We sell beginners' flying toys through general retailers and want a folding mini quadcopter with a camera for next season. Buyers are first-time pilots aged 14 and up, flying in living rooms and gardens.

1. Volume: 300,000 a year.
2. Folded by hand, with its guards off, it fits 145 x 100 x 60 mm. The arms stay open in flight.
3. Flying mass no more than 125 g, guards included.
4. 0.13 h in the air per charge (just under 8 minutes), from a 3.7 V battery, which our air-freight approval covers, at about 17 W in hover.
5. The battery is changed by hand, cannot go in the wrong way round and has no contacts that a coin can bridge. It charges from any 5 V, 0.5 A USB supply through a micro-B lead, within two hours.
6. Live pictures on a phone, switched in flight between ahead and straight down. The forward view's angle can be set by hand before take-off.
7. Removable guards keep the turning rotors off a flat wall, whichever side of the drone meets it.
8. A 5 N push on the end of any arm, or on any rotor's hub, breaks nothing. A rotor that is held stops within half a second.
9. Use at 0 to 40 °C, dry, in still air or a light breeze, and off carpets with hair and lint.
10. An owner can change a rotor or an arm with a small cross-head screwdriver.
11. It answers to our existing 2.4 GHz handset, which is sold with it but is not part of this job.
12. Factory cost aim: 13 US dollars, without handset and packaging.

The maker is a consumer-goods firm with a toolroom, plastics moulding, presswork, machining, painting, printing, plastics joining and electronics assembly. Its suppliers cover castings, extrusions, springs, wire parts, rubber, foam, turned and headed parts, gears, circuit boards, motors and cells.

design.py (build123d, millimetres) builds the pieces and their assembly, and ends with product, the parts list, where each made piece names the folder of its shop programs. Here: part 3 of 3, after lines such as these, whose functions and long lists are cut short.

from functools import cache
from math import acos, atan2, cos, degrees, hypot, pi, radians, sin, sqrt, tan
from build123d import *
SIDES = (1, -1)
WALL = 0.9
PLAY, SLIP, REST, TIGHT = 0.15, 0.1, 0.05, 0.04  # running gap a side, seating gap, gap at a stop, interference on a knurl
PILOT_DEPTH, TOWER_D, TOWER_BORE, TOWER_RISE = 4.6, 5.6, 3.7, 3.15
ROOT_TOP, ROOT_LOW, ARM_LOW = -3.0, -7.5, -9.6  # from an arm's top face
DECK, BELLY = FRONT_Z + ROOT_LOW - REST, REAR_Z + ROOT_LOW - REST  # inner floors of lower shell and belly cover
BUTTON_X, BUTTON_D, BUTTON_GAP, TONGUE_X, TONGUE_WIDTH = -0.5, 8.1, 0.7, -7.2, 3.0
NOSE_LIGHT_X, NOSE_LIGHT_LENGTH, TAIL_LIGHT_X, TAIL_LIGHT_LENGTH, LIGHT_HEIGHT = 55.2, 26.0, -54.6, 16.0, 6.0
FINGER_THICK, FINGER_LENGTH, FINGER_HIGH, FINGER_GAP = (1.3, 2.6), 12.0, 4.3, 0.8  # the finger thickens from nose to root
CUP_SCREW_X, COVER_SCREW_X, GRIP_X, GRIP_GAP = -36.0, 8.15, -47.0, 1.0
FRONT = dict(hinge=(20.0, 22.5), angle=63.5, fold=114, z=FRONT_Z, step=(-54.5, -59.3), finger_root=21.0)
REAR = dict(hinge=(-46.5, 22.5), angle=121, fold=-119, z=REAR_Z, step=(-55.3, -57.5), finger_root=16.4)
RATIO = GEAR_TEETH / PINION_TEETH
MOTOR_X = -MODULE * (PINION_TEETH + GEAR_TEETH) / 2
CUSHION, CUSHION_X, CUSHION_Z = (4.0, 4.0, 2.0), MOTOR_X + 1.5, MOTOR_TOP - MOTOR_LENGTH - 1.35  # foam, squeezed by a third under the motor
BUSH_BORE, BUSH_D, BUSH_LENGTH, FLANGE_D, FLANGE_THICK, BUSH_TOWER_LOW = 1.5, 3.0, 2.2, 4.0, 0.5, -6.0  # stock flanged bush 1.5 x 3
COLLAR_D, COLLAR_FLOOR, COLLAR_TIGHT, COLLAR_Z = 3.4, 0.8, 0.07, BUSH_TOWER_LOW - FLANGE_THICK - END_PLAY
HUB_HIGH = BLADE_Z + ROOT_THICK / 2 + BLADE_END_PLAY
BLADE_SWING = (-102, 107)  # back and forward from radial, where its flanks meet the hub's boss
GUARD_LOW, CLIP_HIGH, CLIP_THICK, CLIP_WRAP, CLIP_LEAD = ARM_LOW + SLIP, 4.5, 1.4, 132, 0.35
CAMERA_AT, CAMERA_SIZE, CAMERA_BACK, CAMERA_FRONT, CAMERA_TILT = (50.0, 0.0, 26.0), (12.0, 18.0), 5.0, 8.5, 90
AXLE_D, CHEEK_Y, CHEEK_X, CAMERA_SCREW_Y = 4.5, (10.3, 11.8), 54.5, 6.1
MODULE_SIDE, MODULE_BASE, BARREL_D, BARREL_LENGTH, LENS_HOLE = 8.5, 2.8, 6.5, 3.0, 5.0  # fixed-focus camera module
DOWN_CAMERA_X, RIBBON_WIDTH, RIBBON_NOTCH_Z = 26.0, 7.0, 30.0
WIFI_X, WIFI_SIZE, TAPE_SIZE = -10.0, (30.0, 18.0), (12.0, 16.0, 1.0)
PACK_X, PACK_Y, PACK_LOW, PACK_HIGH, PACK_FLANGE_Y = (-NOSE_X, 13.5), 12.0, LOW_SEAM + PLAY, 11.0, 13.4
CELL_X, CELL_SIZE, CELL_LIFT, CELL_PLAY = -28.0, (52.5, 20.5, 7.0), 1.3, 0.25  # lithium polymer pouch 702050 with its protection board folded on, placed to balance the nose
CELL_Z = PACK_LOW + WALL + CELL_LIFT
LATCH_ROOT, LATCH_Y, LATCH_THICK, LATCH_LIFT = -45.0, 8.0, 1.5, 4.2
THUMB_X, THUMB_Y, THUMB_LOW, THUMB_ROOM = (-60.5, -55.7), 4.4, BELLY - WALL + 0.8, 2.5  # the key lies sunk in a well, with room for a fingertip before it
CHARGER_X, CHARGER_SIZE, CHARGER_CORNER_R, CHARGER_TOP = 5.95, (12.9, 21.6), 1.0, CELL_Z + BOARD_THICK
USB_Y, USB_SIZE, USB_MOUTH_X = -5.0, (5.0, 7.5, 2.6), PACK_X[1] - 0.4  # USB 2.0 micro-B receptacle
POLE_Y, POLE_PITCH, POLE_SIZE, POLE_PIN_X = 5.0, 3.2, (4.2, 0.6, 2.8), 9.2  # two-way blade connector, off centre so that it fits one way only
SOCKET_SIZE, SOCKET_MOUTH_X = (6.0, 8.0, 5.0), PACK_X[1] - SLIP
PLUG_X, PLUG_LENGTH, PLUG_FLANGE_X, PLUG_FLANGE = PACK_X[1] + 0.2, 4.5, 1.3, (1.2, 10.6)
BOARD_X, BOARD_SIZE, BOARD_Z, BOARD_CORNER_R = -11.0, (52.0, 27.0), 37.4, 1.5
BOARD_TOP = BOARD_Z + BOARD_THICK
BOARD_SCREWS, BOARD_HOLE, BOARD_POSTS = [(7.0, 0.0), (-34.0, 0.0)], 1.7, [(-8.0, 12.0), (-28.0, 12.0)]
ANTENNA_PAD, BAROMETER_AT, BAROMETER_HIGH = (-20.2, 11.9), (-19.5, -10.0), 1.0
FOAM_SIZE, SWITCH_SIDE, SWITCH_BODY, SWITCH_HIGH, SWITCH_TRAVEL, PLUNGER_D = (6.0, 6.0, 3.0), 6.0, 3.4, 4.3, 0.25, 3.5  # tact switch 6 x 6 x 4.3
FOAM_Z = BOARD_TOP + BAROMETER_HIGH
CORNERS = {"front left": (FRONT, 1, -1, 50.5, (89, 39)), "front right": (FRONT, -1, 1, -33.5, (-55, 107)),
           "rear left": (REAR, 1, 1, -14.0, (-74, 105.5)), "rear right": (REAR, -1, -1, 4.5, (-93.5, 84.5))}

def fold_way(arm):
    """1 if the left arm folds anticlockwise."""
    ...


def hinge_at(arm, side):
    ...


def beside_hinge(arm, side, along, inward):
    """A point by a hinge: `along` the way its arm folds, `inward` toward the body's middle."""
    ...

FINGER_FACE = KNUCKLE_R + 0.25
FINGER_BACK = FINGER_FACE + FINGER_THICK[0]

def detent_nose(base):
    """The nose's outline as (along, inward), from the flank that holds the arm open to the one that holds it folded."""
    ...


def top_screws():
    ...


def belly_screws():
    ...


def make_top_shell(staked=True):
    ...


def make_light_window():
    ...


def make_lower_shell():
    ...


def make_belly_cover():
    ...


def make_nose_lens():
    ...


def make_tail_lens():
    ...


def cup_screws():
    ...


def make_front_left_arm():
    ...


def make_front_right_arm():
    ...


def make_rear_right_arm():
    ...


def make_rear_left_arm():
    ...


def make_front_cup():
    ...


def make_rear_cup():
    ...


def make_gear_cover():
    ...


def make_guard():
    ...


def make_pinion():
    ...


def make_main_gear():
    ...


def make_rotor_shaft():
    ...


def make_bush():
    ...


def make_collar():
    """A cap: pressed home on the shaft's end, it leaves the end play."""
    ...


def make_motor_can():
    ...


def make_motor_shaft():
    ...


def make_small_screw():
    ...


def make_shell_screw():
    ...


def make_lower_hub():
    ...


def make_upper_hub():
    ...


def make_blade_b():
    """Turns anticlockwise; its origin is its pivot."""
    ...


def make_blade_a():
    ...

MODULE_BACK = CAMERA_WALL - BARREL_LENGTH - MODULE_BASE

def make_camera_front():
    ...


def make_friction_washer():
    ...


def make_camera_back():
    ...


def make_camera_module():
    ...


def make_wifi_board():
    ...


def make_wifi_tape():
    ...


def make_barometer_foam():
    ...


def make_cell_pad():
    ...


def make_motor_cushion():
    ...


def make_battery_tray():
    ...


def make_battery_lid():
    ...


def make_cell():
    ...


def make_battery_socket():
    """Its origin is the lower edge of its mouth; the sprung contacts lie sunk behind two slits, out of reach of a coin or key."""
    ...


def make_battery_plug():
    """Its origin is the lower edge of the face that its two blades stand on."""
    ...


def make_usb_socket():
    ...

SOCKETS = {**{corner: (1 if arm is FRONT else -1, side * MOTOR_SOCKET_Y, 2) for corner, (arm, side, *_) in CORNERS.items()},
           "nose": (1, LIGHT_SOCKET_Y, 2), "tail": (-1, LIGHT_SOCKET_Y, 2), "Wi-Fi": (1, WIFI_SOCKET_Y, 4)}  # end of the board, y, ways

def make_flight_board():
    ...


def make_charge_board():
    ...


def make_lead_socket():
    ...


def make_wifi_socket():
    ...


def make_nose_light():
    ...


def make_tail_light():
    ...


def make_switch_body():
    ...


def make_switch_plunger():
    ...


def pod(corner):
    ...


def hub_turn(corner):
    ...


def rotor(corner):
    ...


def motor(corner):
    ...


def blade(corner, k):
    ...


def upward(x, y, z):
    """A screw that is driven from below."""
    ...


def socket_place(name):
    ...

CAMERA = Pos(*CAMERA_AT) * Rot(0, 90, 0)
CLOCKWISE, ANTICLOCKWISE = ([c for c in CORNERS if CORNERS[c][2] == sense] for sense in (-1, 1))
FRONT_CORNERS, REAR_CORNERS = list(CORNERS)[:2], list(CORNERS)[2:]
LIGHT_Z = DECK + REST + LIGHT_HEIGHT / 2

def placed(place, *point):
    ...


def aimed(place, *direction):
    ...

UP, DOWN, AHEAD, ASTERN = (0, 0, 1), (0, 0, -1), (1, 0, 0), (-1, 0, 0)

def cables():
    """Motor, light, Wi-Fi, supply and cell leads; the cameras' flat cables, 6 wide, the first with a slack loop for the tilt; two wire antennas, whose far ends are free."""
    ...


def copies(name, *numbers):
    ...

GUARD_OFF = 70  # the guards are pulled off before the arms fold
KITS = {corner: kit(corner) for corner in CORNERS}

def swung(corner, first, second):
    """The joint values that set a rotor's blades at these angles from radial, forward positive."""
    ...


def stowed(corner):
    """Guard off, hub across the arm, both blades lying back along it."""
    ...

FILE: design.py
def corner_joints(corner):
    arm, side, sense, _, drawn = CORNERS[corner]
    rear, spin, parts = corner.replace("front", "rear"), [0, 0, sense], KITS[corner]
    first = {**stowed(corner), **({**stowed(rear), f"{rear} fold": abs(REAR["fold"])} if arm is FRONT else {})}
    return [{"name": f"{corner} fold", "type": "hinge", "on": "body", "moves": f"{corner} arm", "at": [*hinge_at(arm, side), arm["z"] + ROOT_TOP], "axis": [0, 0, side * fold_way(arm)],
             "range": [0, abs(arm["fold"])], "after": first, "holds_by": [f"{corner} detent", parts["arm"]], "lifted": True},
            {"name": f"{corner} rotor", "type": "hinge", "on": f"{corner} arm", "moves": f"{corner} rotor", "at": placed(pod(corner), 0, 0, 0), "axis": spin},
            {"name": f"{corner} motor", "type": "hinge", "on": f"{corner} arm", "moves": f"{corner} pinion", "at": placed(motor(corner), 0, 0, 0), "axis": spin},
            *[{"name": f"{corner} blade {k + 1}", "type": "hinge", "on": f"{corner} rotor", "moves": f"{corner} blade {k + 1}", "at": placed(blade(corner, k), 0, 0, 0), "axis": spin,
               "range": [end - sense * drawn[k] for end in BLADE_SWING], "after": {f"{corner} blade {2 - k}": -sense * drawn[1 - k]}} for k in (0, 1)],
            {"name": f"{corner} guard", "type": "slide", "on": f"{corner} arm", "moves": f"{corner} guard", "at": placed(pod(corner), 0, 0, GUARD_LOW), "axis": aimed(pod(corner), 1, 0, 0),
             "range": [0, GUARD_OFF], "comes_out": True, "holds_by": [parts["guard"], parts["arm"]]}]


def finger(corner):
    """A detent's spring finger, which bends inward while the knuckle turns past it."""
    arm, side = CORNERS[corner][:2]
    floor, root = arm["z"] + ROOT_LOW - REST, FINGER_LENGTH - 0.1
    a, b = beside_hinge(arm, side, detent_nose(FINGER_FACE)[-1][0] - 0.3, FINGER_BACK - FINGER_THICK[1] - 0.1), beside_hinge(arm, side, root, FINGER_BACK + 0.3)
    return {"name": f"{corner} detent", "of": KITS[corner]["shell"], "box": [[*map(min, a, b), floor - WALL - 0.1], [*map(max, a, b), floor + FINGER_HIGH + 0.1]],
            "at": [*beside_hinge(arm, side, root, FINGER_BACK - FINGER_THICK[1] / 2), floor], "axis": [0, 0, -side * fold_way(arm)], "range": [0, 4.2]}


def put(names, direction=UP, travel=30):
    return {"put": [names] if isinstance(names, str) else names, "from": list(direction), "travel": travel}


def corner_groups(corner):
    p = KITS[corner]
    return [{"group": f"{corner} gear", "steps": [{"put": [p["gear"]]}, put(p["shaft"], DOWN)]},
            {"group": f"{corner} motor", "steps": [{"put": [p["can"], p["spindle"]]}, put(p["pinion"])]},
            {"group": f"{corner} cup", "steps": [{"put": [p["cup"]]}, put(p["cushion"])]},
            {"group": f"{corner} arm", "steps": [{"put": [p["arm"]]}, put(p["bushes"][0]), put(p["bushes"][1], DOWN), put(f"@{corner} gear"), put(p["collar"], DOWN), put(f"@{corner} motor", DOWN),
                                                 put(p["cover"]), put(p["cover_screw"], DOWN), put(f"@{corner} cup", DOWN), put(p["cup_screws"], DOWN, 45)]},
            {"group": f"{corner} rotor", "steps": [{"put": [p["lower"]]}, *[put(name) for name in p["blades"][::CORNERS[corner][2]]], put(p["upper"])]}]


if __name__ == "__main__":
    assembly = Compound(children=[
        Location() * make_lower_shell(),  # Lower shell-1
        Location() * make_top_shell(),  # Top shell-1
        Location() * make_belly_cover(),  # Belly cover-1
        Location() * make_light_window(),  # Light window-1
        Location() * make_nose_lens(),  # Nose lens-1
        Location() * make_tail_lens(),  # Tail lens-1
        *[upward(*at, DECK + TOWER_RISE - WALL) * make_shell_screw() for at in top_screws()],  # Top screw
        *[upward(*at, BELLY + TOWER_RISE - WALL) * make_shell_screw() for at in belly_screws()],  # Belly screw
        Pos(BOARD_X, 0, BOARD_Z) * make_flight_board(),  # Flight board-1
        *[Pos(*at, BOARD_TOP) * make_small_screw() for at in BOARD_SCREWS],  # Board screw
        Pos(BUTTON_X, 0, BOARD_TOP) * make_switch_body(),  # Power switch-1
        Pos(BUTTON_X, 0, BOARD_TOP) * make_switch_plunger(),  # Switch plunger-1
        Pos(*BAROMETER_AT, FOAM_Z) * make_barometer_foam(),  # Barometer foam-1
        *[socket_place(name) * make_lead_socket() for name in SOCKETS if name != "Wi-Fi"],  # Lead socket
        socket_place("Wi-Fi") * make_wifi_socket(),  # Wi-Fi socket-1
        Pos(PLUG_X, POLE_Y, CHARGER_TOP) * make_battery_plug(),  # Battery plug-1
        Plane(origin=(NOSE_LIGHT_X, 0, LIGHT_Z), x_dir=(0, 1, 0), z_dir=(1, 0, 0)).location * make_nose_light(),  # Nose light-1
        Plane(origin=(TAIL_LIGHT_X, 0, LIGHT_Z), x_dir=(0, -1, 0), z_dir=(-1, 0, 0)).location * make_tail_light(),  # Tail light-1
        Pos(WIFI_X, 0, BELLY) * make_wifi_tape(),  # Wi-Fi tape-1
        Pos(WIFI_X, 0, BELLY + TAPE_SIZE[2]) * make_wifi_board(),  # Wi-Fi board-1
        CAMERA * Pos(0, 0, MODULE_BACK) * make_camera_module(),  # Camera module-1
        Pos(DOWN_CAMERA_X, 0, BELLY + BARREL_LENGTH + MODULE_BASE) * Rot(180, 0, 0) * make_camera_module(),  # Camera module-2
        CAMERA * make_camera_front(),  # Camera front-1
        CAMERA * make_camera_back(),  # Camera back-1
        *[CAMERA * upward(0, side * CAMERA_SCREW_Y, -WALL) * make_small_screw() for side in SIDES],  # Camera screw
        *[CAMERA * Pos(0, side * CAMERA_SIZE[1] / 2) * Rot(-90 * side, 0, 0) * make_friction_washer() for side in SIDES],  # Friction washer
        Location() * make_battery_tray(),  # Battery tray-1
        Location() * make_battery_lid(),  # Battery lid-1
        Pos(CELL_X, 0, CELL_Z) * make_cell(),  # Cell-1
        Pos(CELL_X, 0, CELL_Z + CELL_SIZE[2]) * make_cell_pad(),  # Cell pad-1
        Pos(CHARGER_X, 0, CELL_Z) * make_charge_board(),  # Charge board-1
        Pos(SOCKET_MOUTH_X, POLE_Y, CHARGER_TOP) * make_battery_socket(),  # Battery socket-1
        Pos(USB_MOUTH_X, USB_Y, CHARGER_TOP) * make_usb_socket(),  # USB socket-1
        pod("front left") * make_front_left_arm(),  # Front left arm-1
        pod("front right") * make_front_right_arm(),  # Front right arm-1
        pod("rear left") * make_rear_left_arm(),  # Rear left arm-1
        pod("rear right") * make_rear_right_arm(),  # Rear right arm-1
        *[pod(c) * make_front_cup() for c in FRONT_CORNERS],  # Front cup
        *[pod(c) * make_rear_cup() for c in REAR_CORNERS],  # Rear cup
        *[pod(c) * Pos(CUSHION_X, 0, CUSHION_Z) * make_motor_cushion() for c in CORNERS],  # Motor cushion
        *[pod(c) * upward(*at, ARM_LOW - WALL) * make_small_screw() for c in CORNERS for at in cup_screws()],  # Cup screw
        *[pod(c) * make_gear_cover() for c in CORNERS],  # Gear cover
        *[pod(c) * upward(COVER_SCREW_X, 0, -WALL) * make_small_screw() for c in CORNERS],  # Cover screw
        *[pod(c) * end * make_bush() for c in CORNERS for end in (Location(), upward(0, 0, BUSH_TOWER_LOW))],  # Bush
        *[motor(c) * make_motor_can() for c in CLOCKWISE],  # Motor A
        *[motor(c) * make_motor_can() for c in ANTICLOCKWISE],  # Motor B
        *[motor(c) * make_motor_shaft() for c in CLOCKWISE],  # Motor A shaft
        *[motor(c) * make_motor_shaft() for c in ANTICLOCKWISE],  # Motor B shaft
        *[pod(c) * Pos(MOTOR_X, 0) * Rot(0, 0, 180 - RATIO * hub_turn(c)) * make_pinion() for c in CORNERS],  # Pinion
        *[rotor(c) * make_main_gear() for c in CORNERS],  # Main gear
        *[rotor(c) * make_rotor_shaft() for c in CORNERS],  # Rotor shaft
        *[rotor(c) * Pos(0, 0, COLLAR_Z) * make_collar() for c in CORNERS],  # Collar
        *[rotor(c) * make_lower_hub() for c in CORNERS],  # Lower hub
        *[rotor(c) * make_upper_hub() for c in CORNERS],  # Upper hub
        *[rotor(c) * Pos(0, 0, HUB_HIGH + WALL) * make_small_screw() for c in CORNERS],  # Hub screw
        *[blade(c, k) * make_blade_a() for c in CLOCKWISE for k in (0, 1)],  # Blade A
        *[blade(c, k) * make_blade_b() for c in ANTICLOCKWISE for k in (0, 1)],  # Blade B
        *[pod(c) * make_guard() for c in CORNERS],  # Guard
    ])

    BLACK = "#232326 plastic"
    made = lambda folder, material="ABS", finish=BLACK, **more: {"folder": folder, "material": material, "finish": finish, **more}
    unit = lambda name, finish, grams: {"bought": name, "finish": finish, "grams": grams}
    MOTOR = "coreless DC motor 816, 3.7 V 2 A, 50000 rpm, knurled shaft 0.8 x 5, "
    BOARD_SOCKETS, PACK_SOCKETS = [*copies("Lead socket", *range(1, 7)), "Wi-Fi socket-1"], ["Battery socket-1", "USB socket-1"]
    SWITCH = "tact switch 6 x 6 x 4.3, 12 V 50 mA"
    product = {
        "name": "Folding mini quadcopter",
        "yearly": 300000,
        "pieces": {
            "Lower shell": made("lower_shell"), "Top shell": made("top_shell", set=True), "Belly cover": made("belly_cover"),
            "Light window": made("light_window", "PC", "#1230a8 plastic"), "Nose lens": made("nose_lens", "PC", "clear"), "Tail lens": made("tail_lens", "PC", "#4a3a8c plastic"),
            "Front left arm": made("front_left_arm"), "Front right arm": made("front_right_arm"), "Rear left arm": made("rear_left_arm"), "Rear right arm": made("rear_right_arm"),
            "Front cup": made("front_cup"), "Rear cup": made("rear_cup"), "Gear cover": made("gear_cover"), "Guard": made("guard", flexible=True),
            "Pinion": made("pinion", "acetal (POM)", "white plastic"), "Main gear": made("main_gear", "PA6", "white plastic"), "Collar": made("collar", "acetal (POM)", "white plastic"),
            "Rotor shaft": made("rotor_shaft", "stainless steel 420", "stainless steel"),
            "Bush": {**unit("oil-filled sintered bronze flanged bush 1.5 x 3 x 2.7, flange 4 x 0.5", "bronze", 0.1), "material": "sintered bronze"},
            "Lower hub": made("lower_hub", "PA6"), "Upper hub": made("upper_hub", "PA6"), "Blade A": made("blade_a", "PP"), "Blade B": made("blade_b", "PP"),
            "Camera front": made("camera_front"), "Camera back": made("camera_back"),
            "Battery tray": made("battery_tray"), "Battery lid": made("battery_lid"),
            "Battery plug": unit("blade battery connector, 2-way plug with flange and 22 AWG leads, 15 A, gold flash", "white plastic", 0.5),
            "Battery socket": unit("blade battery connector, 2-way board socket, 15 A, gold flash", "black plastic", 0.4),
            "USB socket": unit("USB micro-B socket, 5 V 1.8 A", "steel", 0.2), "Charge board": made("charge_board", "FR4", "green"),
            "Lead socket": unit("wire-to-board connector 1.25, 2-way side-entry socket with keyed plug, 2.5 A", "white plastic", 0.1),
            "Wi-Fi socket": unit("wire-to-board connector 1.25, 4-way side-entry socket with keyed plug, 1 A", "white plastic", 0.2),
            "Flight board": made("flight_board", "FR4", "green"), "Nose light": made("nose_light", "FR4", "green"), "Tail light": made("tail_light", "FR4", "green"),
            "Barometer foam": made("barometer_foam", "foam", "dark grey foam"), "Cell pad": made("cell_pad", "foam", "dark grey foam"), "Wi-Fi tape": made("wifi_tape", "foam", "white foam"),
            "Motor cushion": made("motor_cushion", "foam", "dark grey foam"), "Friction washer": made("friction_washer", "foam", "dark grey foam"),
            # The spur stage reverses: the anticlockwise motors A turn the clockwise rotors A.
            "Motor A": unit(MOTOR + "anticlockwise", "nickel", 3.5), "Motor A shaft": unit(MOTOR + "anticlockwise", "steel", 0.03),
            "Motor B": unit(MOTOR + "clockwise", "nickel", 3.5), "Motor B shaft": unit(MOTOR + "clockwise", "steel", 0.03),
            "Power switch": unit(SWITCH, "steel", 0.2), "Switch plunger": unit(SWITCH, "black plastic", 0.03),
            "Cell": unit("lithium polymer cell 702050, 3.7 V 650 mAh 20C, with protection board and thermistor", "aluminium", 14),
            "Wi-Fi board": unit("Wi-Fi video module 2.4 GHz for two cameras, 3.7 V 0.9 W", "#1c3468 plastic", 2.2),
            "Camera module": unit("camera module 720p, 8.5 x 8.5, fixed focus, on a flat cable", "black plastic", 0.4),
            **{name: {"bought": "TAPPING 1.7x5"} for name in ("Top screw", "Belly screw")},
            **{name: {"bought": "TAPPING 1.4x4"} for name in ("Board screw", "Camera screw", "Cup screw", "Cover screw", "Hub screw")},
        },

        "bodies": {
            "body": ["Lower shell-1"],
            **{name: members for c, p in KITS.items() for name, members in {
                f"{c} arm": [p["arm"], p["cup"], p["cushion"], *p["cup_screws"], p["cover"], p["cover_screw"], *p["bushes"], p["can"]],
                f"{c} pinion": [p["spindle"], p["pinion"]],
                f"{c} rotor": [p["gear"], p["shaft"], p["collar"], p["lower"], p["upper"], p["hub_screw"]],
                f"{c} blade 1": p["blades"][:1], f"{c} blade 2": p["blades"][1:], f"{c} guard": [p["guard"]]}.items()},
            "camera": ["Camera front-1", "Camera back-1", "Camera module-1", *copies("Camera screw", 1, 2), *copies("Friction washer", 1, 2)],
            "battery": ["Battery tray-1", "Battery lid-1", "Cell-1", "Cell pad-1", "Charge board-1", "Battery socket-1", "USB socket-1"],
            "plunger": ["Switch plunger-1"],
        },
        "joins": [
            ["Top shell-1", "Light window-1", "stake"], ["Battery lid-1", "Battery tray-1", "weld"], ["Cell pad-1", "Cell-1", "glue"],
            *[[name, "Flight board-1", "solder"] for name in ("Power switch-1", *BOARD_SOCKETS)], *[[name, "Charge board-1", "solder"] for name in PACK_SOCKETS],
            ["Barometer foam-1", "Top shell-1", "glue"],  # its bare face rests on the barometer's vent
            ["Wi-Fi tape-1", "Belly cover-1", "glue"], ["Wi-Fi board-1", "Wi-Fi tape-1", "glue"], ["Camera module-2", "Belly cover-1", "glue"],
            *[[name, "Camera front-1", "glue"] for name in copies("Friction washer", 1, 2)],
            *[[p["cushion"], p["cup"], "glue"] for p in KITS.values()],  # cushions, pad, washers and foam are self-adhesive on one face, the tape on both
            *[[a, b, "press"] for p in KITS.values() for a, b in ((p["bushes"][0], p["arm"]), (p["bushes"][1], p["arm"]), (p["can"], p["arm"]), (p["pinion"], p["spindle"]),
                                                                  (p["shaft"], p["gear"]), (p["collar"], p["shaft"]))],
        ],
        "joints": [
            *[joint for corner in CORNERS for joint in corner_joints(corner)],
            {"name": "camera tilt", "type": "hinge", "on": "body", "moves": "camera", "at": list(CAMERA_AT), "axis": [0, 1, 0], "range": [0, CAMERA_TILT], "holds_by": ["Friction washer-1", "Lower shell-1"]},
            {"name": "battery", "type": "slide", "on": "body", "moves": "battery", "at": [PACK_X[0], 0, PACK_LOW], "axis": list(ASTERN), "range": [0, PACK_X[1] - PACK_X[0]], "comes_out": True,
             "after": {"battery latch": LATCH_LIFT}, "holds_by": ["Battery tray-1", "Belly cover-1"]},
            {"name": "switch", "type": "slide", "on": "body", "moves": "plunger", "at": [BUTTON_X, 0, BOARD_TOP + SWITCH_HIGH], "axis": list(DOWN), "range": [0, SWITCH_TRAVEL]},
        ],
        "limbs": [
            {"name": "battery latch", "of": "Battery tray-1", "box": [[THUMB_X[0] - 0.2, -LATCH_Y - 0.3, THUMB_LOW - 0.5], [LATCH_ROOT - 0.1, LATCH_Y + 0.3, PACK_LOW + LATCH_THICK + 0.1]],
             "at": [LATCH_ROOT, 0, PACK_LOW + LATCH_THICK / 2], "axis": [0, 1, 0], "range": [0, LATCH_LIFT]},
            *[finger(corner) for corner in CORNERS],
        ],
        # A detent's finger presses with about 2 N on an open arm and 6 to 7 N on the knuckle's rim: about 80 N mm hold an arm open, and 50 folded
        "followers": [{"joint": f"{c} detent", "between": [f"{c} detent", p["arm"]], "toward": -1} for c, p in KITS.items()],
        "stops": [
            *[{"joint": f"{c} fold", "at": end, "between": [p["arm"], p["shell"]]} for c, p in KITS.items() for end in (0, abs(CORNERS[c][0]["fold"]))],
            *[{"joint": f"{c} blade {k + 1}", "at": end - CORNERS[c][2] * CORNERS[c][4][k], "between": [p["blades"][k], p["lower"]]} for c, p in KITS.items() for k in (0, 1) for end in BLADE_SWING],
            {"joint": "camera tilt", "at": 0, "between": ["Camera front-1", "Lower shell-1"]}, {"joint": "camera tilt", "at": CAMERA_TILT, "between": ["Camera front-1", "Belly cover-1"]},
            *[{"joint": f"{c} guard", "at": 0, "between": [p["guard"], p["arm"]]} for c, p in KITS.items()],
            {"joint": "battery", "at": 0, "between": ["Battery tray-1", "Lower shell-1"]},
        ],
        "couples": [{"follows": f"{c} motor", "drive": f"{c} rotor", "ratio": -RATIO, "between": [p["pinion"], p["gear"]]} for c, p in KITS.items()],
        # A rotor hovers at 6000 rpm, 2.5 mN m and 1.14 A (winding taken as 0.75 ohm). With 0.065 ohm in cell, protection and plug and 0.08 in each branch,
        # a cell at 3.7 V gives 7000 rpm, 3.4 mN m and 1.5 A flat out: the four lift 1.36 times the weight, and about 1.5 times at 4.0 V. The peak is the torque at the controller's limit of 2 A.
        "drives": [{"joint": f"{c} rotor", "by": [p["can"], p["spindle"]], "rated": 0.003, "peak": 0.0046, "speed": 7000 * 6} for c, p in KITS.items()],
        "balances": True,
        # Rails: VBAT, 3.7 V from the cell through the 15 A blade connector: 4.9 A in hover, 8.3 A at the four motors' limit, 11.2 A with one of them blocked (the cell gives 13);
        # +3V0, 40 mA from the regulator U5; in the pack, 5 V 0.5 A from its USB socket to the charger, which reads the cell's thermistor.
        # Motors: switched by Q1 to Q4, two leads through each arm and hinge to a keyed plug. No brakes or encoders. A standing motor would draw 4.9 A, so U1 reads each one's
        # current at a shunt, starts it on a ramp, holds it to 2 A, and cuts all four when one stays blocked for 0.2 s.
        # Wi-Fi board and cameras: 0.25 A from VBAT, switched by Q6; four leads (supply and serial line) and two flat cables.
        # Nose and tail lights: 25 mA from VBAT, switched by Q5, two leads each. Gyro U2, barometer U3 and radio U4 sit on the flight board.
        # The power button wakes and stops the controller U1, which cuts all six switches; it carries no motor current.
        # The pack is charged out of the drone, from a plain USB lead; the remote is a product of its own.
        # Moulded ribs, forks and keyholes grip the motor leads on both sides of each hinge.
        "cables": cables(),
        "order": [
            *[group for corner in CORNERS for group in corner_groups(corner)],
            {"group": "flight board", "steps": [{"put": ["Flight board-1"]}, put(["Power switch-1", "Switch plunger-1"]), put(BOARD_SOCKETS)]},
            {"group": "lower shell", "steps": [{"put": ["Lower shell-1"]}, put("@flight board"), put(copies("Board screw", 1, 2)), put("Battery plug-1", DOWN)]},
            {"group": "top shell", "steps": [{"put": ["Top shell-1"]}, put("Light window-1", DOWN), put("Barometer foam-1", DOWN)]},
            {"group": "camera", "steps": [{"put": ["Camera front-1"]}, put("Camera module-1", ASTERN), put("Camera back-1", ASTERN), put(copies("Camera screw", 1, 2), ASTERN),
                                          put("Friction washer-1", (0, 1, 0)), put("Friction washer-2", (0, -1, 0))]},
            {"group": "charge board", "steps": [{"put": ["Charge board-1"]}, put(PACK_SOCKETS)]},
            {"group": "battery", "steps": [{"put": ["Battery tray-1"]}, put("@charge board"), put("Cell-1"), put("Cell pad-1"), put("Battery lid-1")]},
            # The body is stacked upward from the belly: each arm stands on its post and the camera in its cheeks until the next shell is screwed on
            {"put": ["Belly cover-1"]}, put("Wi-Fi tape-1"), put("Wi-Fi board-1"), put("Camera module-2"), *[put(f"@{c} arm", UP, 40) for c in REAR_CORNERS], put("@camera"),
            put("@lower shell", UP, 40), put(copies("Belly screw", *range(1, 5)), DOWN),
            put(["Nose lens-1", "Tail lens-1"]), put(["Nose light-1", "Tail light-1"]), *[put(f"@{c} arm", UP, 50) for c in FRONT_CORNERS],
            put("@top shell"), put(copies("Top screw", *range(1, 6)), DOWN, 45),  # all leads are plugged into the flight board before the top shell goes on
            *[step for c, p in KITS.items() for step in (put(f"@{c} rotor"), put(p["hub_screw"]))],
            put("@battery", ASTERN, 75), *[put(p["guard"], aimed(pod(c), 1, 0, 0)) for c, p in KITS.items()],
        ],
        "show": [
            {"light": True, "seconds": 0.3},
            {"move": {joint: value for c in CORNERS for joint, value in swung(c, 0, 0).items()}, "seconds": 0.8},
            {"move": {**{f"{c} rotor": 1440 for c in CORNERS}, "camera tilt": 60}, "seconds": 2.2, "steady": True},
            {"move": {"camera tilt": 0, **{joint: value + 1440 * joint.endswith("rotor") for c in CORNERS for joint, value in stowed(c).items()}}, "seconds": 0.8},
            {"move": {f"{c} fold": abs(REAR["fold"]) for c in REAR_CORNERS}, "seconds": 1}, {"move": {f"{c} fold": FRONT["fold"] for c in FRONT_CORNERS}, "seconds": 1},
        ],
        "spec": {"grams": 112, "volts": 3.7, "watts": 18, "run_hours": 0.13},
    }
